Subject: Three-finger pull-down power chuck for disc work

We supply clamping equipment to lathe builders, who fit it to their CNC lathes before delivery. Several now want a 254 mm class three-finger pull-down power chuck. It centres a disc by its bore, grips it over the rim and presses it back on rests, without squeezing it out of round. We expect to buy 120 a year, at about 9,000 euros each.

The first part is a 4 kg forged disc, 160 mm across, with a flat 70 mm from its axis. It is clamped 75 mm from the axis at two places and 65 mm at the flat. On smaller parts all three places lie up to 8 mm further in. The thickness there is 24 to 30 mm, and differs by up to 1.5 mm on one part. The bore is 25 H9, and its rear edge lies 15 ± 1 mm behind the rear clamping faces. The disc must run true within 0.05 mm. A robot loads straight from the front and needs 5 mm free beside the rim.

The lathe has an ISO 702-4 size 8 nose (220 mm register, six M16 on a 171.4 mm circle), a 75 mm spindle bore and an M20 drawbar with 25 mm of stroke. It pulls or pushes with 35.3 kN. From that pull we need 26 kN of total grip, at up to 2,400 rpm. The chuck may weigh 45 kg, stand 250 mm ahead of the spindle face and sweep 340 mm with its fingers open.

It works in coolant and chips, 80,000 cycles a year. Daily greasing must be possible from outside, and a strip-down is acceptable once a year. Operators reset it for other parts with hand tools.

You turn, mill and grind. There is no money for casting patterns or forging dies, and one fitter should be able to assemble it.

# The design

**What the disc asks of each finger**

The drawbar's 35.3 kN makes 11.8 kN at each of three fingers. Each finger reaches inward over the rim, so its grip also tries to tip it outward. With the claw 37 mm inside the pull line at the flat, and 8 mm more on the smallest parts, the worst arm is 45 mm. At a grip of 9.5 kN, which the thinnest work gets, that is about 430 N·m.

Speed adds to it. A finger of about 0.4 kg at 100 mm radius is thrown outward with 0.4 × 0.1 × 251² = 2.5 kN. Neither load may open the finger.

**Keeping the tipping moment out of the pull rod**

One known layout hangs an arm on a rod that turns as it is drawn back. It is compact, but the rod takes the whole moment. On a 20 mm rod, 430 N·m gives over 500 MPa of bending in every cycle.

I use a lever between the two cheeks of a forked housing. The rod pulls it through a pivot pin. A slot in the lever rides on a fixed guide pin, 38 mm ahead of the pivot on 23 mm work. Two shoes on the pivot pin slide in ways in the cheeks. Guide pin and shoes take the moment as a pair of side forces, and the rod only pulls. Its weakest thread section, 10.2 mm across, then sees 144 MPa.

On 30 mm work the pins are 31 mm apart and the grip is 9.1 kN, so the side force is 9.1 × 45 / 31 = 13.2 kN, before the speed's share. The shoes' flanks carry it at about 120 MPa, hardened and greased.

The housing's foot is sunk 8 mm into the body. Two M8 screws from behind, 38 mm from the foot's outer edge, need 430 / 0.038 / 2 = 5.7 kN each at standstill.

**One stroke for swing and pull-down**

The lathe offers one 25 mm movement, so the slot does both jobs. Its slanted part swings the finger during 12 mm of stroke. Its straight part then draws the claw down for 8 mm. A further 1.5 mm behind takes up play and stretch.

The pads stand 46 mm ahead of the face, and the claw's underside comes down from 77 to 69 mm. Work 23 to 31 mm thick is therefore gripped on the straight part, where the thrown finger can't swing out. Opened by at least 20.6 degrees, the claws leave about 8 mm beside the first disc's rim.

The flat is met by a longer tip and a longer pad at one station. Everything else there is the same as at the other two, which serves the price. Each tip slides 9.5 mm either way in a T-slot and is held by one M8 screw.

**An uneven forging on three fingers**

With a rigid crosshead, the thickest spot would stop one finger first. That rod would take all 35.3 kN, or 432 MPa in its thread groove, and the disc would be gripped at one place.

A three-armed equaliser therefore sits on the plunger between two spherical bushings and draws the rods at 102 mm radius. Tilting 0.8 degrees lets the fingers stop at least 2.1 mm apart. Its arms thin outward from 20 to 13.5 mm, as the bending falls. The hub beside the bore is the weakest place, at about 280 MPa.

The arms also bend under load. Each rod's ball seat therefore rocks on a 3 mm land across its arm, which keeps most of that bending out of the rod.

**Centring a 25 H9 bore**

A plain plug needs clearance, and H9 adds up to 0.052 mm. The plug alone could spend the run-out allowance.

I use a taper, 27 mm down to 23, on a spring-loaded slide with 4 mm of float. It meets the bore's edge without play, wherever the edge lies within its ± 1 mm. The spring gives 12 N/mm: 96 N at 8 mm of preload and 144 N at full float, against 39 N of disc weight. The slide is lapped into a cup-shaped flange with 0.006 mm of play and guided over 20 mm or more. The tapered nose unscrews, so another bore needs only another nose.

**The stack on the spindle**

The equaliser must go in from behind, so the body is open there and closed by a rear band. A front ring carries pads and pilot, and a back plate fits the spindle. Six M12 screws hold the stack. Ground spigots with 0.01 mm of play centre it.

To save length, the plunger's guide lies inside the back plate and reaches into the spindle bore. A solid cylinder of 254 × 107 mm would already weigh 42.6 kg without housings. Three 40-degree bevels therefore take off the body's front rim between the stations.

**Steel and processes at 120 a year**

With no patterns or dies, every main piece is turned or milled from solid. Ring, band and plate are C45. The body, housings, rods, plunger and equaliser are 42CrMo4. Levers, shoes and pivot pins are case-hardened 16MnCr5. The guide pin is hardened through, because the finger bears on it along a narrow line.

All bearings are plain greased pairs, cheaper than rollers and small enough for the fork. Grinding is kept to seats, slides and registers.

**Bought parts, grease and chips**

Screws, dowel, O-rings, scrapers and nipples are bought. No cable or hose runs to the chuck, since the lathe's cylinder supplies the force. The fork is open outward, so chips can leave.

Seven flush nipples are greased daily from outside: one in each guide pin, one in each pivot pin through its plug, and one in the nose. The plunger's nipple is greased quarterly, with the chuck open and the nose screwed out.

**One fitter, from the body outward**

1. Sleeves, front ring and housings go on the body.
2. Shoes, rod, scraper and lever go into each fork. The guide pin enters through a keyhole in the slot. Then come pivot pin, plugs and set screws.
3. Plunger and equaliser, stacked on the bench, go in from behind, followed by rod seats and nuts.
4. Rear band, back plate, pads, pilot and tips follow. Pads and pilot seat get their last grinding on the assembled chuck.

An eyebolt thread in the body's side takes the hoist.

**Check against the brief**

- **Grip, 26 kN:** 28.3 kN at standstill with friction at 0.1, on 30 mm work with the tips 8 mm in. Above about 0.14 it falls short, so grease matters. At 2,400 rpm the thrown parts add friction: that loss must be worked out, and the pins set further apart if it is too great. To be tested.
- **2,400 rpm:** to be tested after balancing.
- **Thickness and unevenness:** met, 23 to 31 mm and 2.1 mm. Full tilt and the full 1.5 mm reserve can't be used together, because the rod nuts have only 2 mm behind them.
- **Clamping places:** met, with 9.5 mm of inward setting for the 8 asked.
- **Out of round:** the claws press along the axis, over the pads, and clear the rim. The distortion is to be measured.
- **Loading room:** met, 8 mm against 5.
- **Run-out, 0.05 mm:** the pilot's plays add up to about 0.03 mm, and refitting the chuck adds 0.01. Only 0.01 mm is left for the back plate's play on the spindle, which must be toleranced or ground out in place. To be tested on the lathe.
- **Spindle, drawbar and stroke:** met. The nose entering the spindle is 68 mm across in a 75 mm bore, and 21.5 of 25 mm of stroke is used.
- **Envelope:** met, 311 of 340 mm swept and 219 of 250 mm ahead of the spindle face, with the tips at their worst settings.
- **Mass, 45 kg:** about 40 kg estimated. To be weighed.
- **Greasing and resetting:** met, with a grease nozzle and hexagon keys.
- **One strip-down a year:** to be tested over 80,000 cycles in coolant and chips. Tip screws are renewed then, and the levers' lips checked for cracks. How lips and screw share the load must still be worked out. A tip that breaks at speed lets the disc fly, so the tips are 22.5 mm deep beside their slots. At 17.5 mm the long one, set inward, would reach about 900 MPa there, above its estimated fatigue limit of 850 MPa. The extra depth raises the section modulus from 270 to 437 mm³, which leaves 900 × 270 / 437, or about 560 MPa. The claws' necks, 8 mm wide and deep, are most stressed within their radii, 1.5 mm from the shoulder. A finger's full 11.8 kN gives 11.8 kN × 5.5 mm / 97 mm³ there, or about 670 MPa, before any notch effect. That effect must be worked out before release, and the necks enlarged if it takes them past the limit.
- **One fitter, no patterns or dies:** met by the order and processes above.
- **Price, 9,000 euros:** not costed. Three like stations, plain bearings and C45 where it suffices serve it.

design.py (build123d, millimetres) builds the pieces and their assembly, and ends with product, the parts list, where each made piece names the folder of its shop programs. Its other words: bodies: what moves as one, the first standing still; joins: how the copies of a body hold; joints: a tree, each at 0 in the pose drawn; holds_by: the pair that keeps a setting, or hand, or load; stops: copies that meet at the end of a range; loops: pins that close a linkage; followers: pushed along until they touch; springs: their two ends; order: each copy with the way it comes from, and how far; show: about six seconds of the product at work; stands: false if it is held, hung or bolted down; mounted: what a wall, door or bench holds; spins: how it spins; hosted: borne by the machine named in part_of; pushed: stays until it is moved on; part_of: the larger machine; yearly: how many are made in a year; spec: the ratings, loads, sizes and flows of such a product; turn: leaves its place by turning. Part 1 of 2:

FILE: design.py
"""Three-finger pull-down power chuck, 254 mm.

The lathe's drawbar pulls the plunger. An equaliser on two spherical bushings shares the pull among three rods.
Each rod draws a lever whose slot rides on a fixed pin: the finger swings in, then pulls the work straight down on its pad.
The finger's tipping moment goes straight into its housing, through that pin and two shoes on the pivot; the rod only pulls.
Pieces are drawn with z along the spindle, forward from the chuck's face, and y through the first station.
"""

from math import atan2, cos, hypot, radians, sin, sqrt, tan

from build123d import *


BREAK = 0.5  # lead-in chamfer
SLIP = 0.03  # off the shaft, on the diameter: pins and journals
RUN = 0.05  # off the shaft, on the diameter: sliding fits
REGISTER = 0.01  # off the ground spigots between spindle and pilot, on the diameter
LAP = 0.006  # off the pilot's flange, step and nose, each lapped to its bore, on the diameter
PRESS = 0.04  # on the shaft, on the diameter
CLEAR = {4: 4.5, 5: 5.5, 6: 6.6, 8: 9, 12: 13.5, 16: 17.5, 20: 21}  # clearance holes
CORE = {4: 3.3, 5: 4.2, 6: 5, 8: 6.8, 10: 8.5, 12: 10.2}  # tap drills
PITCH = {4: 0.7, 5: 0.8, 6: 1, 8: 1.25, 10: 1.5, 12: 1.75, 16: 2, 20: 2.5}  # coarse threads
SINK_D = 11.4  # countersink for ISO 10642 M5
STATIONS = (0, 120, 240)

# Ratings: mm, degrees, newtons, turns a minute
STROKE, PULL_DOWN, SWING, TILT, PULL, GRIP, RPM = 20, 8, 23, 0.8, 35300, 26000, 2400
RESERVE = 1.5  # stroke behind the thinnest work, 23 thick, which play and stretch take up

# Body
BODY_R, BODY_BACK, SEAM = 127, -68, 0.2
BEVEL_Y, BEVEL_ANGLE = 87, 40
STATION_R = 102
REGISTER_R, REGISTER_Z = 123, -63
WEB_BORE_R, CAVITY_GAP = 37, 2.5
BODY_SCREW_R, BODY_SCREW_ANGLE, BODY_SCREW_Z, BODY_SCREW_L, BODY_SCREW_BORE = 112, 30, -77, 25, 15  # M8
DOWEL_D, DOWEL_L, DOWEL_DEPTH, DOWEL_SLOT_L = 8, 20, 11, 9
LIFT_ANGLE, LIFT_Z, LIFT_IN = 300, -45, 17  # for an eyebolt DIN 580 M10, over the centre of mass
BALANCE_D, BALANCE_DEPTH, BALANCE_ANGLE = 10, 24.5, 56  # offsets the long pad, the long tip and the lifting thread

# Rear band and back plate
BAND_BACK, PLATE_BACK, PLATE_CHAMFER = -86, -107, 5
HUB_R, HUB_Z, HUB_NOSE_R, HUB_BACK = 45, -101.5, 34, -112  # only the nose enters the spindle's bore
STOP_R, STOP_Z, BAND_FLOOR = 36, -87, -77.5
NUT_POCKET_D, NUT_POCKET_Z = 30, -84.5
STEM_SEAL_Z, STEM_CORD = -102, 2
MOUNT_R, MOUNT_DEPTH, MOUNT_BOLT_R, MOUNT_BOLT_L = 110, 5, 85.7, 40  # ISO 702-4 size 8: recess 220, six M16 on 171.4
MOUNT_HEAD_D = 26

# Front ring
RING_R, RING_FLAT, RING_GAP, FLAT_GAP, RING_CORNER = 83, 79.5, 0.3, 0.2, 12
RING_BACK, RING_SPIGOT_Z, RING_BORE_R = -26, -32, 34
RING_SCREW_R, RING_SCREW_ANGLE, RING_SCREW_Z, RING_SCREW_L, RING_SCREW_BORE = 43.5, 30, -21.5, 12, 11  # M6, under the pilot
POCKET_R, POCKET_Z, POCKET_FILLET, POCKET_CORNER = 79.5, -8, 4, 6
BOSS_W, BOSS_Y = 51, 56.5
BOLT_R, BOLT_ANGLE, BOLT_Z, BOLT_BORE, BOLT_CHAMFER = 63.6, 45, -21, 20, 1
BOLT_L = 80

# Pilot
FLANGE_R, FLANGE_SCREW_R = 49.5, 44.3
FLANGE_BACK, FLANGE_SCREW_L = -14, 16
STEP_R, STEP_Z, STEP_CHAMFER = 38, 14, 5
SLIDER_R, SLIDER_Z, SLIDER_CHAMFER = 24, 24.5, 1
NOSE_R, NOSE_TOP_R, NOSE_TAPER_Z, NOSE_Z, NOSE_KEY, NOSE_KEY_DEPTH = 13.5, 11, 28, 37.5, 5, 5
NOSE_SPIGOT_R, NOSE_SPIGOT_Z, NOSE_THREAD, NOSE_PITCH, NOSE_END = 8, 19.5, 12, 1.25, 10.2
FLOAT, SLIDER_BACK, FLANGE_VENT = 4, -7, 12
PILOT_SEAL_Z, PILOT_CORD = 10, 2
DOG_Z, DOG_D, DOG_L, DOG_SCREW_L, DOG_SLOT_DEPTH = -2.5, 4, 3, 12, 3  # ISO 4028 M6: keys the step and ends its travel
SPRING_D, SPRING_WIRE, SPRING_COILS, SPRING_FREE, SPRING_FRONT = 26, 2.5, 2.5, 29, 10

# Rest pads (y from the spindle's axis)
PAD_W, PAD_Z, PAD_IN, PAD_OUT = 12, 46, 62, 79
FOOT_W, FOOT_CORNER, PAD_SCREW_X, PAD_SCREW_Y = 44, 5, 14.5, 70.7
FOOT_BACK, FOOT_GAP, PAD_SCREW_L = -6, 0.15, 16
SHORT_PAD_IN, SHORT_PAD_RISE = 60.3, (24, 34)
LONG_PAD_IN, LONG_PAD_OUT, LONG_PAD_RISE, LONG_PAD_KNEE = 52.5, 66.7, (22, 35), 32
PAD_BLEND, PAD_EDGE, PAD_EDGE_Z = 7, 0.4, 3
PAD_ROOT = 1  # a sharp root would crack in the quench
PAD_HOLE_Y, PAD_HOLE_Z = (56.7, 66.3), 38
PAD_HOLE_DEPTH = 6

# Finger housing (y from the station's axis)
FOOT_R, SEAT_Z, NECK_R, HOUSING_Z, WAIST, WAIST_BLEND = 33, -8, 27.2, 71, (9, 26), 30
FORK_W, FLOOR_Z, FORK_ROOT = 30, 4, 1
CHEEK_IN, CHEEK_KNEE, CHEEK_ROUND, CHEEK_BLEND = -12, 22, 5, 9
CHEEK_OUT, CHEEK_RAMP, CHEEK_CHAMFER = 22, (3, 14), 4
FOOT_SCREW_X, FOOT_SCREW_Y, FOOT_SCREW_BORE = 8, 17, 9
FOOT_SCREW_Z, FOOT_SCREW_L = -1.5, 16
ANCHOR_X, ANCHOR_Y, ANCHOR_Z, ANCHOR_L = 22.5, -13, -23.5, 25  # two M8 take the tipping moment; reached with the rear band off
PIVOT_Z = 18
PIVOT_D, PIVOT_L = 12, 38.8
WAY_W, WAY_X, WAY_R, WAY_Z = 16, 20, 10, (14.1, 40.6)  # a way in each cheek, with round ends about these two levels
WAY_RELIEF_D, WAY_RELIEF_X, WAY_RELIEF_Y, WAY_RELIEF_L = 4.5, 19.3, -6, 52  # a hole from the foot rounds the root of each way's bearing flank
SHOE_L, SHOE_X, SHOE_TAPER = 18, (14.95, 19.8), (2.7, 5)
PLUG_BORE, PLUG_X, PLUG_KEY = 18, 25.5, 6
PLUG_HEAD, PLUG_THREAD, PLUG_PITCH = 1.3, 14, 0.75
GUIDE_Y, GUIDE_Z, GUIDE_D, GUIDE_L, GUIDE_BORE, GUIDE_X, GUIDE_KEY = 10, 56, 11, 44, 14, 21.2, 3
GUIDE_KEY_DEPTH = 2.5
TRACK_D, TRACK_Y, TRACK_L, TRACK_ROOT = 9, 10.9, 32, 1  # the pin's waist, set outward to keep the slot away from the tip's screw
CROWN_R, CROWN_Y, CROWN_L = 30, 6.8, 30  # the waist's face that bears the finger
LOCK_X = 18
LOCK_L, LOCK_SEAT_D, LOCK_SEAT_DEPTH = 6, 4.2, 1  # M4 set screws in pockets of the pin

# Pull rod and its guide
ROD_D, EYE_W, EYE_PLAY, EYE_Z, EYE_ROOT, EYE_R, EYE_BREAK = 20, 13, 0.3, 5, 1, 11, 0.3
ROD_PLAY = 2 * RUN + PRESS  # more than the shoes have; the sleeve's bore closes by its press fit
SLEEVE_D, SLEEVE_HEAD_D, SLEEVE_BACK, SLEEVE_Z = 24, 26, -34, -1
SCRAPER_Z, SCRAPER_LIP_D = 3, 19  # a sealing ring SD 20 x 26 x 4
SLEEVE_GROOVES, SLEEVE_GROOVE_W, SLEEVE_GROOVE_DEPTH = (-25, -12), 2, 0.5  # hold the grease that the rod brings from the body
ROD_SHOULDER_Z, ROD_NECK_D, ROD_THREAD_Z, ROD_END, ROD_PITCH = -54.2, 14, -68.5, -82.5, 1.25

# Lever and tip (y from the station's axis)
LEVER_W, LEVER_IN, LEVER_OUT, LEVER_CHIN, LEVER_KNEE, LEVER_Z, LEVER_ROUND = 29.7, -12, 19, 23, 33, 78.5, 5
HEAD_W, HEAD_IN, HEAD_BACK, HEAD_ROUND, HEAD_BLEND, WING_OUT = 36.6, -19, 60, 3, 5.5, (-15.5, -12.3)
LEVER_EYE_R, GAP_Z = 11.5, 29.5
LEVER_ROOT = 0.5  # sharp roots of wings and gap would crack in the quench
CAM_ANGLE, CAM_W, CAM_OUT, CAM_KNEE_R, CAM_BEND_R, CAM_END_R, CAM_SPARE = 53, 9.3, 15.7, 1.5, 9, 3, 0.3
KEYHOLE_D, KEYHOLE_AT = 11.3, 11  # beyond the working slant: the guide pin passes only there, before the pivot is pinned
TIP_W, TIP_FOOT_W, TIP_BACK, TIP_FOOT_Z, TIP_Z, TIP_OUT, TIP_TRAVEL = 12.5, 18, 69, 74, 87, 19, 9.5
TIP_SLOT_W = 8.2
SOLE_Z, LONG_SOLE_IN, SHORT_SOLE_IN, SOLE_ROOT, TIP_SCREW_L = 64.5, -19, -17, 3, 35  # the sole deepens the tip beside its slot
TIP_PLAY, TIP_LIFT = 0.2, 0.02  # foot and lips are ground to fit, so that the lips share the load with the screw
LIP_LEAD = (0.06, 8)  # the lips open toward the claw as far as the tip bends, which keeps the load off their ends
LIP_RELIEF_D, LIP_RELIEF_X, LIP_RELIEF_Z, LIP_RELIEF_L = 4, 8.5, 72.15, 22  # a hole along each lip rounds its root where it bears
FLOOR_RELIEF_Z, FLOOR_RELIEF_L = 66.35, 35  # a like hole rounds each corner of the T-slot's floor
LONG_TIP_IN, SHORT_TIP_IN = -44, -34
CLAW_L, CLAW_W, CLAW_Z, CLAW_CORNER, CLAW_BLEND = 14, 8, 77, 2, 3
WASHER_D, WASHER_H = 15, 1.6  # ISO 7092, size 8

# Plunger and equaliser
STEM_R, STEM_END = 26, -167
PLUNGER_COLLAR_R, PLUNGER_COLLAR_Z, JOURNAL_R, JOURNAL_Z = 30, -83, 22.5, -61.5
PLUNGER_THREAD, PLUNGER_PITCH, PLUNGER_Z = 42, 1.5, -42
DRAW_BORE_R, DRAW_Z, DRAW_L, GREASE_D, GREASE_Z = 15.5, -72, 130, 3, -66  # M20 draw screw
BALL_Z, FRONT_BALL_R, REAR_BALL_R, BALL_PLAY, SEAT_PLAY = -23, 45, 62, 0.15, 0.04  # one centre plane for all seats
BUSHING_R, BUSHING_Z = 33, -50
SPIDER_FRONT, SPIDER_BACK, ARM_BACK, ARM_TAPER = -54.5, -74.5, -68, (52, 84)
SPIDER_HUB_R, SPIDER_BORE_R, ARM_TIP_R, ARM_ANGLE, ARM_ROOT = 48, 24, 15, 9, 14
ARM_HOLE, ROD_SEAT_D, ROD_SEAT_Z = 16, 26, -63
LAND_W, LAND_H, LAND_CORNER, ROCK_PLAY = 3, 0.5, 1.5, 0.2  # each seat rocks on a land across its arm, so that the arm's flexing doesn't bend the rod
ROD_NUT_D, ROD_NUT_HEX, ROD_NUT_HEX_Z = 24, 18, -74
NUT_R, NUT_FLATS, NUT_FLAT_H, KEY_SCREW_R, KEY_SCREW_L = 28, 52, 4.5, 24.5, 10
KEY_PLATE_H, KEY_W, KEY_H, KEY_R, NIPPLE_L = 3, 10, 3, 19.5, 6.5
NUT_PITCH, KEY_PLATE_PITCH = 60, 45  # degrees between their holes: a pair lines up every 15 degrees of the nut

# Greasing. Daily, with a needle nozzle: each guide pin in its end, each pivot pin through its plug with the chuck shut, and the pilot through the
# nose's socket, whose surplus spins out to the rods. Quarterly: the plunger, with the chuck open and the nose screwed out.
FLUSH_D, FLUSH_FUNNEL = 4, 3  # flush nipples
FLUSH_L, FLUSH_HOLE, FEED_D, PIVOT_FEED_D = 5, 6, 2, 3
PIVOT_OUTLET_D, PIVOT_OUTLETS = 1.5, (-12.5, 0, 12.5)

BOTTOM = (Align.CENTER, Align.CENTER, Align.MIN)
TOP = (Align.CENTER, Align.CENTER, Align.MAX)


def polar(r, angle):
    """A point at r, so many degrees round from the first station."""
    return -r * sin(radians(angle)), r * cos(radians(angle))


def at_stations(points):
    """The points, given for the first station, at all three."""
    return [(x * cos(radians(a)) - y * sin(radians(a)), x * sin(radians(a)) + y * cos(radians(a))) for a in STATIONS for x, y in points]


def level(points, z):
    return [(x, y, z) for x, y in points]


BOLTS = at_stations([polar(BOLT_R, BOLT_ANGLE), polar(BOLT_R, -BOLT_ANGLE)])
BODY_SCREWS = at_stations([polar(BODY_SCREW_R, BODY_SCREW_ANGLE), polar(BODY_SCREW_R, -BODY_SCREW_ANGLE)])
MOUNT_BOLTS = [polar(MOUNT_BOLT_R, a) for a in range(30, 360, 60)]
DOWEL = polar(BODY_SCREW_R, 180)
RODS = at_stations([(0, STATION_R)])
FOOT_SCREWS = [(i * FOOT_SCREW_X, j * FOOT_SCREW_Y) for j in (-1, 1) for i in (-j, j)]
SEAT_SCREWS = at_stations([(x, STATION_R + y) for x, y in FOOT_SCREWS])
ANCHORS = [(-ANCHOR_X, ANCHOR_Y), (ANCHOR_X, ANCHOR_Y)]
SEAT_ANCHORS = at_stations([(x, STATION_R + y) for x, y in ANCHORS])
PAD_SCREWS = [(-PAD_SCREW_X, PAD_SCREW_Y), (PAD_SCREW_X, PAD_SCREW_Y)]
FLANGE_SCREWS = at_stations([(0, -FLANGE_SCREW_R)])
JACK_HOLES = at_stations([(0, FLANGE_SCREW_R)])
KEY_SCREWS = [(0, -KEY_SCREW_R), (0, KEY_SCREW_R)]
NUT_HOLES = [polar(KEY_SCREW_R, a) for a in range(0, 360, NUT_PITCH)]
KEY_PLATE_HOLES = [polar(KEY_SCREW_R, a) for a in range(0, 360, KEY_PLATE_PITCH)]
RING_SCREWS = at_stations([polar(RING_SCREW_R, RING_SCREW_ANGLE)])
LOCK_SCREWS = [(-LOCK_X, GUIDE_Y), (LOCK_X, GUIDE_Y)]
LIP_RELIEFS = [(side * LIP_RELIEF_X, HEAD_IN, LIP_RELIEF_Z) for side in (-1, 1)]
FLOOR_RELIEFS = [(side * LIP_RELIEF_X, HEAD_IN, FLOOR_RELIEF_Z) for side in (-1, 1)]
WAY_RELIEFS = [(side * WAY_RELIEF_X, WAY_RELIEF_Y) for side in (-1, 1)]
HOUSING_FLAT = RING_FLAT + 0.1 - STATION_R
TIP_SCREW_Z = TIP_Z + WASHER_H
CEILING_Z = SPIDER_FRONT + STROKE  # the open chuck's equaliser lies flat on it, so all fingers open alike
SPRING_BACK = SLIDER_BACK - FLOAT
NOSE_NIPPLE_Z = NOSE_Z - NOSE_KEY_DEPTH - 1
LOCK_SEAT_Z = (GUIDE_D - SLIP) / 2 - LOCK_SEAT_DEPTH
FLANK_Y = CROWN_Y - SLIP
PIVOT_FEED_L, GUIDE_FEED_L = PIVOT_L / 2 - PIVOT_OUTLETS[0] + 1, GUIDE_L / 2 + 1.5
PLUG_END = WAY_X + 0.1 - (PLUG_X - PLUG_HEAD)
ROD_BALL_R = hypot(ROD_NECK_D / 2, ROD_THREAD_Z - BALL_Z)
PLUNGER_RUNOUT = BUSHING_Z - 2
BALANCE_HOLE = polar(BODY_SCREW_R, BALANCE_ANGLE)


def thread_depth(d, screw_in):
    """A blind thread runs two pitches past the screw's tip."""
    return round(screw_in + 2 * PITCH[d], 1)


def hole_depth(d, screw_in):
    """Its hole is drilled two pitches deeper again."""
    return round(screw_in + 4 * PITCH[d], 1)


BODY_SCREW_IN = BODY_SCREW_Z + BODY_SCREW_L - REGISTER_Z
FOOT_SCREW_IN = FOOT_SCREW_L - (FOOT_SCREW_Z - SEAT_Z)
ANCHOR_IN = ANCHOR_Z + ANCHOR_L - SEAT_Z
PAD_SCREW_IN = PAD_SCREW_L + FOOT_BACK
TIP_SCREW_IN = TIP_SCREW_L - (TIP_SCREW_Z - SOLE_Z)


def outline(plane, corners, chamfers=None, fillets=None):
    """A sketch through the corners; chamfers and fillets map a corner's number to its size."""
    with BuildSketch() as sketch:
        Polygon(*corners, align=None)
        for sizes, cut in ((chamfers, chamfer), (fillets, fillet)):
            for k, size in (sizes or {}).items():
                cut(sketch.vertices().sort_by_distance((*corners[k], 0))[0], size)
    return plane * sketch.sketch


def turned(corners, chamfers=None, fillets=None):
    """The half section of a turned piece, corners as (r, z)."""
    return outline(Plane.XZ, corners, chamfers, fillets)


def broken(*corners):
    return dict.fromkeys(corners, BREAK)


def drilled(d, depth):
    """A blind hole down from z = 0, with the drill's point."""
    with BuildPart() as hole:
        revolve(turned([(0, 0), (d / 2, 0), (d / 2, -depth), (0, -depth - d / 2 / tan(radians(70)))]))
    return hole.part


def tapped(d, screw_in):
    """A blind thread down from z = 0, for a screw that goes so far in."""
    core, end, floor = CORE[d] / 2, -thread_depth(d, screw_in), -hole_depth(d, screw_in)
    with BuildPart() as hole:
        revolve(turned([(0, 0), (d / 2, 0), (d / 2, end), (core, end), (core, floor), (0, floor - core / tan(radians(70)))]))
    return hole.part


def grease_way(d, depth):
    """The seat of a flush nipple down from z = 0, and the hole behind it."""
    with BuildPart() as hole:
        add(drilled(FLUSH_D, FLUSH_HOLE))
        add(drilled(d, depth))
    return hole.part


def seal_groove_size(bore_r, cord):
    """Radius and half width of an O-ring's groove in a bore: 18 % squeeze."""
    return bore_r + round(0.82 * cord, 2), round(0.68 * cord, 1)


def seal_groove(bore_r, z, cord):
    r, half = seal_groove_size(bore_r, cord)
    return turned([(bore_r - 1, z - half), (r, z - half), (r, z + half), (bore_r - 1, z + half)])


def relief(d, pitch):
    """Radius and width of the groove in which an outside thread runs out."""
    return round(d / 2 - 0.75 * pitch, 1), round(1.6 * pitch, 1) if pitch < 1 else max(2, round(1.6 * pitch * 2) / 2)


def spider(grow=0.0):
    """The equaliser's outline, or that of the room round it."""
    tip, a = ARM_TIP_R + grow, radians(ARM_ANGLE)
    x, y = tip * cos(a), STATION_R + tip * sin(a)
    with BuildSketch() as sketch:
        Circle(SPIDER_HUB_R + grow)
        for angle in STATIONS:
            Polygon((x + y * tan(a), 0), (x, y), (-x, y), (-x - y * tan(a), 0), align=None, rotation=angle)
        with Locations(*RODS):
            Circle(tip)
        fillet([v for v in sketch.vertices() if abs(hypot(v.X, v.Y) - SPIDER_HUB_R - grow) < 0.01], ARM_ROOT - grow)
    return sketch.sketch


def ring_outline(radius, flat):
    """A circle with a flat at each station, which clocks the front ring."""
    with BuildSketch() as sketch:
        Circle(radius)
        with PolarLocations(flat + 10, 3, start_angle=90):
            Rectangle(20, 2 * radius, mode=Mode.SUBTRACT)
        fillet(sketch.vertices(), RING_CORNER)
    return sketch.sketch


def ring_pocket():
    with BuildSketch() as sketch:
        Circle(POCKET_R)
        with PolarLocations(BOSS_Y + 20, 3, start_angle=90):
            Rectangle(40, BOSS_W, mode=Mode.SUBTRACT)
        fillet(sketch.vertices(), POCKET_CORNER)
    return sketch.sketch


def pad_seat():
    with BuildSketch() as sketch:
        with Locations((0, PAD_IN)):
            RectangleRounded(FOOT_W, 28, FOOT_CORNER, align=(Align.CENTER, Align.MIN))
    return sketch.sketch


def slant(along, across=0.0):
    """A point (y, z) of the slot's slanted part: along its inner flank from the knee's corner, and across the slot."""
    a = radians(CAM_ANGLE)
    corner = GUIDE_Z - PULL_DOWN - CAM_KNEE_R * tan(a / 2)
    return FLANK_Y - along * sin(a) + across * cos(a), corner - along * cos(a) - across * sin(a)


KEYHOLE = slant(KEYHOLE_AT, CAM_W / 2)
CAM_END_Z = GUIDE_Z + RESERVE + TRACK_D / 2 + CAM_SPARE


def cam_slot():
    """The lever's slot, (y, z): straight for the pull-down, slanted for the swing, and a keyhole at its end."""
    a = radians(CAM_ANGLE)
    bend = slant((FLANK_Y + CAM_W * cos(a) - CAM_OUT) / sin(a), CAM_W)
    corners = [(FLANK_Y, CAM_END_Z), slant(0), slant(KEYHOLE_AT), slant(KEYHOLE_AT, CAM_W), bend, (CAM_OUT, CAM_END_Z)]
    with BuildSketch() as sketch:
        add(outline(Plane.XY, corners, None, {0: CAM_END_R, 1: CAM_KNEE_R, 4: CAM_BEND_R, 5: CAM_END_R}))
        with Locations(KEYHOLE):
            Circle(KEYHOLE_D / 2)
    return Plane.YZ * sketch.sketch


def make_body():
    with BuildPart() as body:
        rim = BODY_BACK + SEAM
        revolve(turned([(WEB_BORE_R, 0), (BODY_R, 0), (BODY_R, rim), (REGISTER_R, rim), (REGISTER_R, REGISTER_Z), (WEB_BORE_R, REGISTER_Z)], broken(2, 3)))
        for angle in STATIONS:
            with Locations(Rot(0, 0, angle) * Pos(0, -BEVEL_Y, 0) * Rot(BEVEL_ANGLE, 0, 0)):
                Box(2 * BODY_R, BODY_R, BODY_R / 2, align=BOTTOM, mode=Mode.SUBTRACT)
        extrude(ring_outline(RING_R, RING_FLAT), RING_BACK, mode=Mode.SUBTRACT)
        with Locations((0, 0, RING_BACK)):
            Cone(WEB_BORE_R, WEB_BORE_R + BREAK, BREAK, align=TOP, mode=Mode.SUBTRACT)
        with Locations(*RODS):
            Cylinder(FOOT_R, -SEAT_Z, align=TOP, mode=Mode.SUBTRACT)
        extrude(Pos(0, 0, CEILING_Z) * spider(CAVITY_GAP), BODY_BACK - CEILING_Z, mode=Mode.SUBTRACT)
        with Locations(*level(RODS, SEAT_Z)):
            CounterSinkHole(SLEEVE_D / 2, SLEEVE_D / 2 + 0.3, counter_sink_angle=90)
        with Locations(*level(SEAT_SCREWS, SEAT_Z)):
            add(tapped(5, FOOT_SCREW_IN), mode=Mode.SUBTRACT)
        with Locations(*[Location((x, y, REGISTER_Z), (180, 0, 0)) for x, y in SEAT_ANCHORS]):
            CounterBoreHole(CLEAR[8] / 2, BODY_SCREW_BORE / 2, ANCHOR_Z - REGISTER_Z)
        with Locations(*BOLTS):
            Hole(CLEAR[12] / 2)
        with Locations(*[Location((x, y, REGISTER_Z), (180, 0, 0)) for x, y in BODY_SCREWS]):
            add(tapped(8, BODY_SCREW_IN), mode=Mode.SUBTRACT)
        with Locations(Location((*DOWEL, REGISTER_Z), (180, 0, 0))):
            add(drilled(DOWEL_D, DOWEL_DEPTH), mode=Mode.SUBTRACT)
        with Locations(*level(RING_SCREWS, RING_BACK)):
            Hole(6 / 2)
        with Locations(Rot(0, 0, LIFT_ANGLE) * Location((0, BODY_R, LIFT_Z), (-90, 0, 0))):
            add(tapped(10, LIFT_IN), mode=Mode.SUBTRACT)
        with Locations(Location((*BALANCE_HOLE, REGISTER_Z), (180, 0, 0))):
            add(drilled(BALANCE_D, BALANCE_DEPTH), mode=Mode.SUBTRACT)
    return body.part


def dowel_slot():
    """Radial: the register centres the band, and the dowel only clocks it."""
    with BuildSketch() as sketch:
        with Locations(DOWEL):
            SlotOverall(DOWEL_SLOT_L, DOWEL_D + SLIP, rotation=90)
    return Pos(0, 0, REGISTER_Z) * sketch.sketch


def make_rear_band():
    with BuildPart() as band:
        spigot, hub, stop = REGISTER_R - REGISTER / 2, HUB_R - REGISTER / 2, STOP_Z - RESERVE
        revolve(turned([(STOP_R, REGISTER_Z), (spigot, REGISTER_Z), (spigot, BODY_BACK), (BODY_R, BODY_BACK), (BODY_R, BAND_BACK), (hub, BAND_BACK),
                        (hub, HUB_Z), (HUB_NOSE_R, HUB_Z), (HUB_NOSE_R, HUB_BACK), (STEM_R, HUB_BACK), (STEM_R, stop), (STOP_R, stop)], broken(1, 3, 6, 8, 9, 10)))
        revolve(seal_groove(STEM_R, STEM_SEAL_Z, STEM_CORD), mode=Mode.SUBTRACT)
        extrude(Pos(0, 0, BAND_FLOOR) * spider(CAVITY_GAP), REGISTER_Z - BAND_FLOOR, mode=Mode.SUBTRACT)
        with Locations(*level(RODS, NUT_POCKET_Z)):
            Cylinder(NUT_POCKET_D / 2, BAND_FLOOR - NUT_POCKET_Z, align=BOTTOM, mode=Mode.SUBTRACT)
        with Locations(*level(BOLTS, REGISTER_Z)):
            Hole(CLEAR[12] / 2)
        with Locations(*level(MOUNT_BOLTS, REGISTER_Z)):
            Hole(MOUNT_HEAD_D / 2)
        with Locations(*[Location((x, y, BAND_BACK), (180, 0, 0)) for x, y in BODY_SCREWS]):
            CounterBoreHole(CLEAR[8] / 2, BODY_SCREW_BORE / 2, BODY_SCREW_Z - BAND_BACK)
        extrude(dowel_slot(), -DOWEL_DEPTH, mode=Mode.SUBTRACT)
    return band.part


def make_back_plate():
    with BuildPart() as plate:
        floor = PLATE_BACK + MOUNT_DEPTH
        revolve(turned([(HUB_R, BAND_BACK), (BODY_R, BAND_BACK), (BODY_R, PLATE_BACK), (MOUNT_R, PLATE_BACK), (MOUNT_R, floor), (HUB_R, floor)],
                       {0: 1, 2: PLATE_CHAMFER, **broken(3, 5)}))
        with Locations(*level(BOLTS, BAND_BACK)):
            Hole(12 / 2)
        with Locations(*level(MOUNT_BOLTS, BAND_BACK)):
            Hole(CLEAR[16] / 2)
    return plate.part


def make_front_ring():
    with BuildPart() as ring:
        extrude(ring_outline(RING_R - RING_GAP, RING_FLAT - FLAT_GAP), RING_BACK)
        chamfer(ring.faces().sort_by(Axis.Z)[-1].edges(), BREAK)
        revolve(turned([(0, RING_BACK), (WEB_BORE_R - REGISTER / 2, RING_BACK), (WEB_BORE_R - REGISTER / 2, RING_SPIGOT_Z), (0, RING_SPIGOT_Z)], broken(2)))
        extrude(ring_pocket(), POCKET_Z, mode=Mode.SUBTRACT)
        fillet(ring.edges().filter_by_position(Axis.Z, POCKET_Z - 0.01, POCKET_Z + 0.01), POCKET_FILLET)
        revolve(turned([(0, POCKET_Z), (FLANGE_R + BREAK, POCKET_Z), (FLANGE_R, POCKET_Z - BREAK), (FLANGE_R, FLANGE_BACK), (RING_BORE_R, FLANGE_BACK),
                        (RING_BORE_R, RING_SPIGOT_Z), (0, RING_SPIGOT_Z)]), mode=Mode.SUBTRACT)
        for angle in STATIONS:
            extrude(Rot(0, 0, angle) * pad_seat(), FOOT_BACK, mode=Mode.SUBTRACT)
        with Locations(*level(BOLTS, POCKET_Z)):
            CounterBoreHole(CLEAR[12] / 2, BOLT_BORE / 2, POCKET_Z - BOLT_Z)
            Cone(BOLT_BORE / 2, BOLT_BORE / 2 + BOLT_CHAMFER, BOLT_CHAMFER, align=TOP, mode=Mode.SUBTRACT)
        with Locations(*level(at_stations(PAD_SCREWS), FOOT_BACK)):
            add(tapped(5, PAD_SCREW_IN), mode=Mode.SUBTRACT)
        with Locations(*level(FLANGE_SCREWS, FLANGE_BACK)):
            Hole(6 / 2)
        with Locations(*level(RING_SCREWS, FLANGE_BACK)):
            CounterBoreHole(CLEAR[6] / 2, RING_SCREW_BORE / 2, FLANGE_BACK - RING_SCREW_Z)
    return ring.part


def make_pilot_flange():
    """A cup that guides the step over the whole depth of its bore."""
    with BuildPart() as flange:
        rim, vent = FLANGE_R - LAP / 2, FLANGE_VENT / 2
        revolve(turned([(vent, FLANGE_BACK), (rim, FLANGE_BACK), (rim, POCKET_Z), (STEP_R, POCKET_Z), (STEP_R, STEP_Z), (SLIDER_R, STEP_Z), (SLIDER_R, SPRING_BACK),
                        (vent, SPRING_BACK)], {4: STEP_CHAMFER, 5: 0.3, **broken(1)}, broken(3, 6)))
        revolve(seal_groove(SLIDER_R, PILOT_SEAL_Z, PILOT_CORD), mode=Mode.SUBTRACT)
        with Locations(*level(FLANGE_SCREWS, POCKET_Z)):
            Hole(CLEAR[6] / 2)
        with Locations(*level(JACK_HOLES, POCKET_Z)):  # M6, to jack the pilot out of its seat
            Hole(6 / 2)
        with Locations(Location((STEP_R, 0, DOG_Z), (0, 90, 0))):
            Hole(6 / 2, STEP_R / 2)
    return flange.part


def dog_slot():
    """Its rear end meets the dog when the step is forward."""
    with BuildSketch() as sketch:
        with Locations((0, DOG_Z + (FLOAT + BREAK) / 2)):
            SlotOverall(FLOAT + BREAK + DOG_D, DOG_D + 0.1, rotation=90)
    return Plane.YZ.offset(SLIDER_R) * sketch.sketch


def make_pilot_step():
    with BuildPart() as step:
        r, pocket, floor = SLIDER_R - LAP / 2, SPRING_D / 2 + 0.5, NOSE_SPIGOT_Z - 0.5
        revolve(turned([(pocket, SLIDER_BACK), (r, SLIDER_BACK), (r, SLIDER_Z), (NOSE_SPIGOT_R, SLIDER_Z), (NOSE_SPIGOT_R, floor), (NOSE_THREAD / 2, floor),
                        (NOSE_THREAD / 2, SPRING_FRONT), (pocket, SPRING_FRONT)], {1: 0.7, 2: SLIDER_CHAMFER, 3: 0.7, **broken(0)}, broken(4, 7)))
        extrude(dog_slot(), DOG_SLOT_DEPTH, dir=(-1, 0, 0), mode=Mode.SUBTRACT)
    return step.part


def make_pilot_nose():
    with BuildPart() as nose:
        spigot, (neck, width) = NOSE_SPIGOT_R - LAP / 2, relief(NOSE_THREAD, NOSE_PITCH)
        revolve(turned([(0, NOSE_END), (NOSE_THREAD / 2, NOSE_END), (NOSE_THREAD / 2, NOSE_SPIGOT_Z - width), (neck, NOSE_SPIGOT_Z - width), (neck, NOSE_SPIGOT_Z), (spigot, NOSE_SPIGOT_Z),
                        (spigot, SLIDER_Z), (NOSE_R, SLIDER_Z), (NOSE_R, NOSE_TAPER_Z), (NOSE_TOP_R + BREAK, NOSE_Z), (0, NOSE_Z)], {1: 0.9, **broken(5, 9)}, broken(6)))
        with BuildSketch(Plane.XY.offset(NOSE_Z)):
            RegularPolygon(NOSE_KEY / 2, 6, major_radius=False)
        extrude(amount=-NOSE_KEY_DEPTH, mode=Mode.SUBTRACT)
        with Locations((0, 0, NOSE_Z)):
            add(drilled(NOSE_KEY + 0.1, NOSE_Z - NOSE_NIPPLE_Z), mode=Mode.SUBTRACT)
        with Locations((0, 0, NOSE_NIPPLE_Z)):
            add(grease_way(GREASE_D, NOSE_Z), mode=Mode.SUBTRACT)
    return nose.part


def make_pilot_spring():
    with BuildPart() as spring:
        Cylinder(SPRING_D / 2, SPRING_FRONT - SPRING_BACK, align=BOTTOM)
        Hole(SPRING_D / 2 - SPRING_WIRE)
    return spring.part


def rest_pad(inner, rise, top):
    """A post on a two-eared foot; top lists the corners from the outer side to the rest face."""
    with BuildPart() as pad:
        back = PAD_IN + FOOT_GAP
        with BuildSketch():
            with Locations((0, (back + PAD_OUT) / 2)):
                RectangleRounded(FOOT_W - 2 * FOOT_GAP, PAD_OUT - back, FOOT_CORNER)
        extrude(amount=FOOT_BACK)
        with BuildSketch(Plane.XZ.offset(-back)):
            Rectangle(PAD_W + 2 * PAD_ROOT, PAD_EDGE_Z, align=(Align.CENTER, Align.MIN))
            with Locations(*[(side * (PAD_W + FOOT_W) / 2, PAD_Z) for side in (-1, 1)]):
                RectangleRounded(FOOT_W, 2 * PAD_Z, PAD_ROOT, mode=Mode.SUBTRACT)
        extrude(amount=back - PAD_OUT)
        with BuildPart() as post:
            extrude(outline(Plane.YZ, [(inner, PAD_Z), (inner, rise[1]), (back, rise[0]), (back, 0), (PAD_OUT, 0), *top], broken(0), {2: PAD_BLEND}), PAD_W / 2, both=True)
            chamfer(post.faces().filter_by(Axis.X).edges(), PAD_EDGE)
        with Locations(*PAD_SCREWS):
            CounterSinkHole(CLEAR[5] / 2, SINK_D / 2, counter_sink_angle=90)
    return pad.part


def make_short_pad():
    return rest_pad(SHORT_PAD_IN, SHORT_PAD_RISE, [(PAD_OUT, PAD_Z)])


def make_long_pad():
    with BuildPart() as pad:
        add(rest_pad(LONG_PAD_IN, LONG_PAD_RISE, [(PAD_OUT, LONG_PAD_KNEE), (LONG_PAD_OUT, PAD_Z)]))
        with Locations(*[Location((-PAD_W / 2, y, PAD_HOLE_Z), (0, -90, 0)) for y in PAD_HOLE_Y]):
            add(drilled(4, PAD_HOLE_DEPTH), mode=Mode.SUBTRACT)
    return pad.part


def cheek_outline():
    """The housing seen along its pins, (y, z)."""
    out = BODY_R + 1 - STATION_R
    corners = [(HOUSING_FLAT, SEAT_Z), (out, SEAT_Z), (out, CHEEK_RAMP[0]), (CHEEK_OUT, CHEEK_RAMP[1]), (CHEEK_OUT, HOUSING_Z), (CHEEK_IN, HOUSING_Z),
               (CHEEK_IN, CHEEK_KNEE), (HOUSING_FLAT, FLOOR_Z)]
    return outline(Plane.YZ, corners, {4: CHEEK_CHAMFER}, {3: CHEEK_BLEND, 5: CHEEK_ROUND, 6: CHEEK_BLEND})


def housing_blank():
    """The turned shape, with the seat of the guide sleeve; the scraper goes into the same bore from the fork."""
    foot, bore = FOOT_R - RUN, SLEEVE_HEAD_D / 2
    return turned([(bore, SEAT_Z), (foot, SEAT_Z), (foot, WAIST[0]), (NECK_R, WAIST[1]), (NECK_R, HOUSING_Z), (0, HOUSING_Z), (0, FLOOR_Z + 2), (bore, FLOOR_Z + 2)],
                  broken(0, 1), {2: WAIST_BLEND, 3: WAIST_BLEND})


def ways():
    """The two ways for the pivot's shoes, seen from outside, (x, z)."""
    with BuildSketch() as sketch:
        with Locations((0, sum(WAY_Z) / 2)):
            RectangleRounded(2 * WAY_X, WAY_Z[1] - WAY_Z[0] + 2 * WAY_R, WAY_R)
    return Plane.XZ * sketch.sketch


def make_housing():
    with BuildPart() as housing:
        revolve(housing_blank())
        extrude(cheek_outline(), FOOT_R + 1, both=True, mode=Mode.INTERSECT)
        with Locations((0, -STATION_R, SEAT_Z)):  # flush with the body's rim
            Cylinder(BODY_R, HOUSING_Z - SEAT_Z, align=BOTTOM, mode=Mode.INTERSECT)
        with BuildSketch(Plane.XZ):
            with Locations((0, FLOOR_Z)):
                RectangleRounded(FORK_W, HOUSING_Z, FORK_ROOT, align=(Align.CENTER, Align.MIN))
        extrude(amount=FOOT_R, both=True, mode=Mode.SUBTRACT)
        extrude(ways(), WAY_W / 2, both=True, mode=Mode.SUBTRACT)
        with Locations((0, 0, FLOOR_Z)):
            Cone(SLEEVE_HEAD_D / 2, SLEEVE_HEAD_D / 2 + BREAK, BREAK, align=TOP, mode=Mode.SUBTRACT)
        with Locations(*level(FOOT_SCREWS, FLOOR_Z)):
            CounterBoreHole(CLEAR[5] / 2, FOOT_SCREW_BORE / 2, FLOOR_Z - FOOT_SCREW_Z)
        with Locations(*[Location((x, y, SEAT_Z), (180, 0, 0)) for x, y in ANCHORS]):
            add(tapped(8, ANCHOR_IN), mode=Mode.SUBTRACT)
        with Locations(*[Location((x, y, SEAT_Z), (180, 0, 0)) for x, y in WAY_RELIEFS]):
            add(drilled(WAY_RELIEF_D, WAY_RELIEF_L), mode=Mode.SUBTRACT)
        for side in (-1, 1):
            with Locations(Location((side * FOOT_R, 0, PIVOT_Z), (0, side * 90, 0))):
                CounterBoreHole(PLUG_THREAD / 2, PLUG_BORE / 2, FOOT_R - PLUG_X + PLUG_HEAD, depth=FOOT_R)
            with Locations(Location((side * GUIDE_X, GUIDE_Y, GUIDE_Z), (0, side * 90, 0))):
                Cylinder(GUIDE_BORE / 2, NECK_R, align=BOTTOM, mode=Mode.SUBTRACT)
                CounterSinkHole(GUIDE_D / 2, GUIDE_D / 2 + 0.3, depth=GUIDE_X, counter_sink_angle=90)
        with Locations(*level(LOCK_SCREWS, HOUSING_Z)):
            Hole(4 / 2, HOUSING_Z - GUIDE_Z)
    return housing.part


def lever_outline():
    """The lever seen along its pins, (y, z)."""
    reach = hypot(LEVER_OUT, LEVER_KNEE - PIVOT_Z)
    a = atan2(LEVER_KNEE - PIVOT_Z, LEVER_OUT) - atan2(sqrt(reach**2 - LEVER_EYE_R**2), LEVER_EYE_R)
    corners = [(LEVER_EYE_R * cos(a), PIVOT_Z + LEVER_EYE_R * sin(a)), (LEVER_OUT, LEVER_KNEE), (LEVER_OUT, LEVER_Z), (HEAD_IN, LEVER_Z), (HEAD_IN, HEAD_BACK),
               (LEVER_IN, HEAD_BACK), (LEVER_IN, LEVER_CHIN), (-LEVER_EYE_R, PIVOT_Z)]
    with BuildSketch() as sketch:
        add(outline(Plane.XY, corners, None, {2: LEVER_ROUND, 3: HEAD_ROUND, 5: HEAD_BLEND}))
        with Locations((0, PIVOT_Z)):
            Circle(LEVER_EYE_R)
    return Plane.YZ * sketch.sketch


def lever_flank(x):
    """What is cut back to the fork's width on each side."""
    return outline(Plane.YZ.offset(x), [(WING_OUT[0], HEAD_BACK), (WING_OUT[0], 0), (2 * LEVER_OUT, 0), (2 * LEVER_OUT, LEVER_Z), (WING_OUT[1], LEVER_Z)])


def make_lever():
    with BuildPart() as lever:
        extrude(lever_outline(), HEAD_W / 2, both=True)
        for side in (-1, 1):  # two wings stay, which lap the cheeks and keep chips out
            with BuildPart(mode=Mode.SUBTRACT) as cut:
                extrude(lever_flank(side * LEVER_W / 2), HEAD_W, dir=(side, 0, 0))
                fillet(cut.faces().sort_by(Axis.X)[::side][0].edges().sort_by(Axis.Y)[:2], LEVER_ROOT)
        extrude(cam_slot(), HEAD_W, both=True, mode=Mode.SUBTRACT)
        with BuildSketch(Plane.XZ):
            with Locations((0, GAP_Z)):
                RectangleRounded(EYE_W, GAP_Z, LEVER_ROOT, align=(Align.CENTER, Align.MAX))
        extrude(amount=2 * LEVER_OUT, both=True, mode=Mode.SUBTRACT)
        for side in (-1, 1):
            with Locations(Location((side * LEVER_W / 2, 0, PIVOT_Z), (0, side * 90, 0))):
                CounterSinkHole(PIVOT_D / 2, PIVOT_D / 2 + BREAK, depth=LEVER_W / 2, counter_sink_angle=90)
        stem, foot, lip = (TIP_W + TIP_PLAY) / 2, TIP_FOOT_W / 2 + TIP_PLAY, TIP_FOOT_Z + TIP_LIFT  # T-slot for the tip
        half = [(foot, SOLE_Z), (foot, lip), (stem, lip), (stem, TIP_Z)]
        extrude(outline(Plane.XZ, half + [(-x, z) for x, z in half[::-1]], broken(2, 5)), 2 * LEVER_OUT, both=True, mode=Mode.SUBTRACT)
        rise, end = LIP_LEAD[0], HEAD_IN + LIP_LEAD[1]
        extrude(outline(Plane.YZ, [(HEAD_IN, TIP_BACK), (end, TIP_BACK), (end, lip), (HEAD_IN, lip + rise)]), LIP_RELIEF_X, both=True, mode=Mode.SUBTRACT)
        with Locations(*[Location(at, (90, 0, 0)) for at in LIP_RELIEFS]):
            add(drilled(LIP_RELIEF_D, LIP_RELIEF_L), mode=Mode.SUBTRACT)
        with Locations(*[Location(at, (90, 0, 0)) for at in FLOOR_RELIEFS]):
            add(drilled(LIP_RELIEF_D, FLOOR_RELIEF_L), mode=Mode.SUBTRACT)
        with Locations((0, 0, SOLE_Z)):
            add(tapped(8, TIP_SCREW_IN), mode=Mode.SUBTRACT)
    return lever.part


def tip_slot():
    """Its ends meet the M8 screw at the ends of the tip's travel."""
    with BuildSketch() as sketch:
        SlotOverall(2 * TIP_TRAVEL + 8, TIP_SLOT_W, rotation=90)
    return sketch.sketch


def tip(inner, sole):
    """A T-section slide with a slot for its screw and a narrow claw that ends at inner."""
    with BuildPart() as part:
        shoulder = inner + CLAW_L
        foot = [(shoulder, TIP_BACK), (sole, TIP_BACK), (sole, SOLE_Z), (TIP_OUT, SOLE_Z), (TIP_OUT, TIP_FOOT_Z), (shoulder, TIP_FOOT_Z)]
        extrude(outline(Plane.YZ, foot, None, {1: SOLE_ROOT}), TIP_FOOT_W / 2, both=True)
        with BuildSketch(Plane.XY.offset(TIP_BACK)):
            with Locations((0, (shoulder + TIP_OUT) / 2)):
                Rectangle(TIP_FOOT_W, TIP_OUT - shoulder)
        extrude(amount=TIP_Z - TIP_BACK)
        with BuildSketch(Plane.XZ):
            with Locations(*[(side * TIP_W, TIP_FOOT_Z + TIP_W) for side in (-1, 1)]):
                RectangleRounded(TIP_W, 2 * TIP_W, BREAK)
        extrude(amount=BODY_R, both=True, mode=Mode.SUBTRACT)
        neck = (TIP_W - CLAW_W) / 2
        with BuildSketch(Plane.XY.offset(TIP_BACK)) as claw:
            Polygon((-TIP_W / 2, shoulder), (-TIP_W / 2, inner), (TIP_W / 2, inner), (TIP_W / 2, shoulder), align=None)
            with Locations(*[(side * (CLAW_W / 2 + TIP_W / 2), shoulder - CLAW_L) for side in (-1, 1)]):
                RectangleRounded(TIP_W, 2 * CLAW_L, neck, mode=Mode.SUBTRACT)
            fillet(claw.vertices().group_by(Axis.Y)[0], CLAW_CORNER)
        extrude(amount=TIP_Z - TIP_BACK)
        step = [(inner - 1, CLAW_Z), (shoulder, CLAW_Z), (shoulder, TIP_Z + 1), (inner - 1, TIP_Z + 1)]
        extrude(outline(Plane.YZ, step, None, {1: CLAW_BLEND}), TIP_W, both=True, mode=Mode.SUBTRACT)
        extrude(tip_slot(), TIP_Z, mode=Mode.SUBTRACT)
    return part.part


def make_long_tip():
    return tip(LONG_TIP_IN, LONG_SOLE_IN)


def make_short_tip():
    return tip(SHORT_TIP_IN, SHORT_SOLE_IN)


def rod_blank():
    r, (neck, width) = (ROD_D - ROD_PLAY) / 2, relief(12, ROD_PITCH)
    return turned([(0, ROD_END), (12 / 2, ROD_END), (12 / 2, ROD_THREAD_Z - width), (neck, ROD_THREAD_Z - width), (neck, ROD_THREAD_Z), (ROD_NECK_D / 2, ROD_THREAD_Z),
                   (ROD_NECK_D / 2, ROD_SHOULDER_Z), (r, ROD_SHOULDER_Z), (r, PIVOT_Z + EYE_R + 0.5), (0, PIVOT_Z + EYE_R + 0.5)], {1: 0.9, **broken(7)}, {6: 0.8})


def rod_eye():
    """The rod seen along its pin: the end is round about the eye."""
    with BuildSketch() as sketch:
        with Locations((0, PIVOT_Z)):
            Rectangle(2 * EYE_R, PIVOT_Z - ROD_END, align=(Align.CENTER, Align.MAX))
            Circle(EYE_R)
    return Plane.YZ * sketch.sketch


def make_pull_rod():
    with BuildPart() as rod:
        revolve(rod_blank())
        extrude(rod_eye(), ROD_D, both=True, mode=Mode.INTERSECT)
        with BuildSketch(Plane.XZ):
            with Locations(*[(side * ((EYE_W - EYE_PLAY) / 2 + ROD_D / 2), EYE_Z + ROD_D) for side in (-1, 1)]):
                RectangleRounded(ROD_D, 2 * ROD_D, EYE_ROOT)
        extrude(amount=ROD_D, both=True, mode=Mode.SUBTRACT)
        with Locations(*[Location((side * (EYE_W - EYE_PLAY) / 2, 0, PIVOT_Z), (0, side * 90, 0)) for side in (-1, 1)]):
            CounterSinkHole(PIVOT_D / 2, PIVOT_D / 2 + EYE_BREAK, depth=EYE_W / 2, counter_sink_angle=90)
    return rod.part


def make_guide_sleeve():
    with BuildPart() as sleeve:
        shank, head = (SLEEVE_D + PRESS) / 2, (SLEEVE_HEAD_D - SLIP) / 2
        revolve(turned([(ROD_D / 2, SLEEVE_BACK), (shank, SLEEVE_BACK), (shank, SEAT_Z), (head, SEAT_Z), (head, SLEEVE_Z), (ROD_D / 2, SLEEVE_Z)], broken(1, 4, 5)))
        with Locations(*[(0, 0, z) for z in SLEEVE_GROOVES]):
            Cylinder(ROD_D / 2 + SLEEVE_GROOVE_DEPTH, SLEEVE_GROOVE_W, mode=Mode.SUBTRACT)
    return sleeve.part


def make_pivot_pin():
    """Drilled to grease the rod's eye, the lever's eyes and, past those, the shoes."""
    with BuildPart() as pin:
        Cylinder((PIVOT_D - SLIP) / 2, PIVOT_L)
        chamfer(pin.edges().filter_by(GeomType.CIRCLE), BREAK)
        with Locations((0, 0, PIVOT_L / 2)):
            add(grease_way(PIVOT_FEED_D, PIVOT_FEED_L), mode=Mode.SUBTRACT)
        with Locations(*[Location((PIVOT_D / 2, 0, z), (0, 90, 0)) for z in PIVOT_OUTLETS]):
            Hole(PIVOT_OUTLET_D / 2, PIVOT_D / 2)
    return pin.part


def shoe_outline():
    """The shoe seen from outside, (x, z): its back is tapered to clear the ends of the way."""
    (face, back), (deep, long), end = SHOE_X, SHOE_TAPER, SHOE_L / 2
    half = [(face, end), (back - deep, end), (back, end - long)]
    return outline(Plane.XZ, half + [(x, -z) for x, z in half[::-1]])


def make_pivot_shoe():
    """The origin is on the pivot's axis, in the middle of the fork."""
    with BuildPart() as shoe:
        extrude(shoe_outline(), (WAY_W - RUN) / 2, both=True)
        with Locations(Location((SHOE_X[1], 0, 0), (0, 90, 0))):
            Hole(PIVOT_D / 2)
    return shoe.part


def track_groove():
    """What is turned away round the guide pin's waist."""
    r, half = TRACK_D / 2, TRACK_L / 2
    return turned([(r, -half), (GUIDE_D, -half), (GUIDE_D, half), (r, half)], None, dict.fromkeys((0, 3), TRACK_ROOT))

def make_guide_pin():
    """A crank pin along z, with y outward and -x forward. The lever's slot is narrower than its ends, and so shuts it in."""
    with BuildPart() as pin:
        Cylinder((GUIDE_D - SLIP) / 2, GUIDE_L)
        chamfer(pin.edges().filter_by(GeomType.CIRCLE), BREAK)
        with BuildPart(mode=Mode.PRIVATE) as groove:
            revolve(track_groove())
        with Locations((0, TRACK_Y - GUIDE_Y)):
            add(groove.part, mode=Mode.SUBTRACT)
        with BuildSketch():
            Rectangle(GUIDE_D, GUIDE_D, align=(Align.CENTER, Align.MAX))
            with Locations((0, CROWN_Y - GUIDE_Y + CROWN_R)):
                Circle(CROWN_R, mode=Mode.SUBTRACT)
        extrude(amount=CROWN_L / 2, both=True, mode=Mode.SUBTRACT)
        with Locations(*[Location((-LOCK_SEAT_Z, 0, side * LOCK_X), (0, -90, 0)) for side in (-1, 1)]):
            Cylinder(LOCK_SEAT_D / 2, GUIDE_D, align=BOTTOM, mode=Mode.SUBTRACT)
        with Locations((0, 0, GUIDE_L / 2)):
            add(grease_way(FEED_D, GUIDE_FEED_L), mode=Mode.SUBTRACT)
        with Locations(Location((-GUIDE_D / 2, 0, 0), (0, -90, 0))):
            Hole(FEED_D / 2, GUIDE_D / 2)
        with BuildSketch(Plane.XY.offset(-GUIDE_L / 2)):  # to turn the crown toward the slot
            RegularPolygon(GUIDE_KEY / 2, 6, major_radius=False)
        extrude(amount=GUIDE_KEY_DEPTH, mode=Mode.SUBTRACT)
        with Locations(Location((0, 0, -GUIDE_L / 2), (180, 0, 0))):
            add(drilled(GUIDE_KEY + 0.1, GUIDE_KEY_DEPTH + 1), mode=Mode.SUBTRACT)
    return pin.part


def make_side_plug():
    """Keeps the pivot pin in; a grease nozzle passes through its socket. The origin is under its head."""
    with BuildPart() as plug:
        head, (neck, width) = PLUG_BORE / 2 - 0.3, relief(PLUG_THREAD, PLUG_PITCH)
        revolve(turned([(0, PLUG_END), (PLUG_THREAD / 2, PLUG_END), (PLUG_THREAD / 2, -width), (neck, -width), (neck, 0), (head, 0), (head, PLUG_HEAD), (0, PLUG_HEAD)], {1: 0.5, 6: 0.3}))
        with BuildSketch(Plane.XY.offset(PLUG_HEAD)):
            RegularPolygon(PLUG_KEY / 2, 6, major_radius=False)
        extrude(amount=PLUG_END - PLUG_HEAD, mode=Mode.SUBTRACT)
        Hole((PLUG_KEY + 0.1) / 2)
    return plug.part


def make_plunger():
    with BuildPart() as plunger:
        stem, journal, spigot, thread = STEM_R - RUN / 2, JOURNAL_R - SLIP / 2, PLUNGER_THREAD / 2 - SLIP / 2, PLUNGER_THREAD / 2
        neck, width = relief(PLUNGER_THREAD, PLUNGER_PITCH)
        runout = PLUNGER_RUNOUT
        revolve(turned([(CLEAR[20] / 2, STEM_END), (stem, STEM_END), (stem, STOP_Z), (PLUNGER_COLLAR_R, STOP_Z), (PLUNGER_COLLAR_R, PLUNGER_COLLAR_Z),
                        (journal, PLUNGER_COLLAR_Z), (journal, JOURNAL_Z), (spigot, JOURNAL_Z), (spigot, runout), (neck, runout), (neck, runout + width),
                        (thread, runout + width), (thread, PLUNGER_Z), (DRAW_BORE_R, PLUNGER_Z), (DRAW_BORE_R, DRAW_Z), (CLEAR[20] / 2, DRAW_Z)],
                       {1: 1.5, 12: 1, **broken(0, 13, 15)}))
        with Locations((0, 0, PLUNGER_Z)):
            Box(2 * PLUNGER_THREAD, KEY_W, KEY_H + 0.5, align=TOP, mode=Mode.SUBTRACT)
        with Locations(Location((JOURNAL_R, 0, GREASE_Z), (0, 90, 0))):
            Hole(GREASE_D / 2, JOURNAL_R / 2)
    return plunger.part


def make_front_bushing():
    with BuildPart() as bushing:
        revolve(turned([(PLUNGER_THREAD / 2, JOURNAL_Z), (BUSHING_R, JOURNAL_Z), (BUSHING_R, BUSHING_Z), (PLUNGER_THREAD / 2, BUSHING_Z)], broken(0, 2)))
        with Locations((0, 0, BALL_Z)):
            Sphere(FRONT_BALL_R, mode=Mode.INTERSECT)
    return bushing.part


def make_rear_bushing():
    with BuildPart() as bushing:
        rim = BALL_Z - sqrt(REAR_BALL_R**2 - (BUSHING_R - 1) ** 2)
        revolve(turned([(JOURNAL_R, PLUNGER_COLLAR_Z), (BUSHING_R, PLUNGER_COLLAR_Z), (BUSHING_R, round(rim, 1)), (JOURNAL_R, round(rim, 1))], broken(0, 1)))
        with Locations((0, 0, BALL_Z)):
            Sphere(REAR_BALL_R + BALL_PLAY, mode=Mode.SUBTRACT)
    return bushing.part


def equaliser_blank(stock=0.0):
    """Half section: a spherical shell at the hub, and arms that thin toward their tips."""
    out = STATION_R + ARM_TIP_R + 1
    with BuildSketch() as sketch:
        Polygon((SPIDER_BORE_R, SPIDER_BACK), (ARM_TAPER[0], SPIDER_BACK), (ARM_TAPER[1], ARM_BACK), (out, ARM_BACK), (out, SPIDER_FRONT), (SPIDER_BORE_R, SPIDER_FRONT), align=None)
        with Locations((0, BALL_Z)):
            Circle(REAR_BALL_R + stock)
            Circle(FRONT_BALL_R - stock, mode=Mode.SUBTRACT)
        with Locations((SPIDER_BORE_R, SPIDER_FRONT)):
            Rectangle(out, out, align=(Align.MIN, Align.MAX), mode=Mode.INTERSECT)
    return Plane.XZ * sketch.sketch


def land_relief():
    """The floor of the first arm's seat, on both sides of its land."""
    with BuildSketch() as sketch:
        with Locations(RODS[0]):
            Circle(ROD_SEAT_D / 2)
            Rectangle(2 * ROD_SEAT_D, LAND_W, mode=Mode.SUBTRACT)
        fillet([v for v in sketch.vertices() if abs(v.Y - STATION_R) < LAND_W], LAND_CORNER)
    return Pos(0, 0, ROD_SEAT_Z) * sketch.sketch


def make_equaliser():
    with BuildPart() as plate:
        revolve(equaliser_blank())
        extrude(spider(), STOP_Z, mode=Mode.INTERSECT)
        with Locations(*[Location((x, y, ARM_BACK), (180, 0, 0)) for x, y in RODS]):
            CounterBoreHole(ARM_HOLE / 2, ROD_SEAT_D / 2, ROD_SEAT_Z - ARM_BACK)
        for angle in STATIONS:
            extrude(Rot(0, 0, angle) * land_relief(), LAND_H, dir=(0, 0, 1), mode=Mode.SUBTRACT)
    return plate.part


def make_rod_seat():
    """A ball washer: the arm's counterbore centres it, and the rod's nut shuts it in."""
    with BuildPart() as seat:
        r = (ROD_SEAT_D - ROCK_PLAY) / 2
        revolve(turned([(ARM_HOLE / 2, ROD_SEAT_Z), (r, ROD_SEAT_Z), (r, ROD_END), (ARM_HOLE / 2, ROD_END)], broken(1)))
        with Locations((0, 0, BALL_Z)):
            Sphere(ROD_BALL_R - SEAT_PLAY, mode=Mode.INTERSECT)
    return seat.part


def rod_nut_blank():
    rim = round(BALL_Z - sqrt(ROD_BALL_R**2 - (ROD_NUT_D / 2 - 0.5) ** 2), 1)
    with BuildSketch() as sketch:
        Polygon((12 / 2, ROD_END), (ROD_NUT_D / 2, ROD_END), (ROD_NUT_D / 2, rim), (12 / 2, rim), align=None)
        with Locations((0, BALL_Z)):
            Circle(ROD_BALL_R, mode=Mode.SUBTRACT)
        Polygon((12 / 2, ROD_END), (ROD_NECK_D / 2, ROD_END), (ROD_NECK_D / 2, ROD_THREAD_Z), (12 / 2, ROD_THREAD_Z), align=None)
    return Plane.XZ * sketch.sketch


def make_rod_nut():
    with BuildPart() as nut:
        revolve(rod_nut_blank())
        with BuildSketch(Plane.XY.offset(ROD_END)):
            Circle(ROD_NUT_D)
            RegularPolygon(ROD_NUT_HEX / 2, 6, major_radius=False, mode=Mode.SUBTRACT)
        extrude(amount=ROD_NUT_HEX_Z - ROD_END, mode=Mode.SUBTRACT)
    return nut.part


def make_plunger_nut():
    with BuildPart() as nut:
        revolve(turned([(PLUNGER_THREAD / 2, BUSHING_Z), (NUT_R, BUSHING_Z), (NUT_R, PLUNGER_Z), (PLUNGER_THREAD / 2, PLUNGER_Z)], broken(1, 2)))
        with Locations(*[(side * (NUT_FLATS + NUT_R) / 2, 0, PLUNGER_Z - NUT_FLAT_H) for side in (-1, 1)]):
            Box(NUT_R, NUT_FLATS, NUT_R, align=BOTTOM, mode=Mode.SUBTRACT)
        with Locations(*level(NUT_HOLES, PLUNGER_Z)):
            Hole(4 / 2)
    return nut.part


def make_key_plate():
    """Keys the nut to the plunger, shuts the draw screw in and carries the grease nipple."""
    with BuildPart() as plate:
        with BuildSketch(Plane.XY.offset(PLUNGER_Z)):
            Circle(NUT_R)
        extrude(amount=KEY_PLATE_H)
        with BuildSketch(Plane.XY.offset(PLUNGER_Z)):
            Circle(KEY_R)
            Rectangle(2 * NUT_R, KEY_W - 0.2, mode=Mode.INTERSECT)
        extrude(amount=-KEY_H)
        with Locations(*level(KEY_PLATE_HOLES, PLUNGER_Z)):
            Hole(CLEAR[4] / 2)
        with Locations((0, 0, PLUNGER_Z)):
            Hole(6 / 2)
    return plate.part


# Bought parts


def cap_screw(d, length):
    """ISO 4762"""
    head, key = {4: (7, 3), 5: (8.5, 4), 6: (10, 5), 8: (13, 6), 12: (18, 10), 16: (24, 14), 20: (30, 17)}[d]
    with BuildPart() as screw:
        revolve(turned([(0, -length), (d / 2, -length), (d / 2, 0), (head / 2, 0), (head / 2, d), (0, d)], {1: min(0.6, d / 10), 4: d / 12}))
        with BuildSketch(Plane.XY.offset(d)):
            RegularPolygon(key / 2, 6, major_radius=False)
        extrude(amount=-0.55 * d, mode=Mode.SUBTRACT)
    return screw.part


def sunk_screw(length):
    """ISO 10642, M5"""
    with BuildPart() as screw:
        revolve(turned([(0, -length), (2.5, -length), (2.5, -3.1), (5.6, 0), (0, 0)], broken(1)))
        with BuildSketch():
            RegularPolygon(1.5, 6, major_radius=False)
        extrude(amount=-2.2, mode=Mode.SUBTRACT)
    return screw.part


def set_screw(length):
    """ISO 4026, M4"""
    with BuildPart() as screw:
        revolve(turned([(0, -length), (2, -length), (2, 0), (0, 0)], broken(1)))
        with BuildSketch():
            RegularPolygon(1, 6, major_radius=False)
        extrude(amount=-2.3, mode=Mode.SUBTRACT)
    return screw.part


def dog_screw():
    """ISO 4028, M6; the origin is at its point."""
    with BuildPart() as screw:
        revolve(turned([(0, 0), (DOG_D / 2, 0), (DOG_D / 2, DOG_L), (3, DOG_L + 1), (3, DOG_SCREW_L), (0, DOG_SCREW_L)], broken(4)))
        with BuildSketch(Plane.XY.offset(DOG_SCREW_L)):
            RegularPolygon(1.5, 6, major_radius=False)
        extrude(amount=-3.5, mode=Mode.SUBTRACT)
    return screw.part
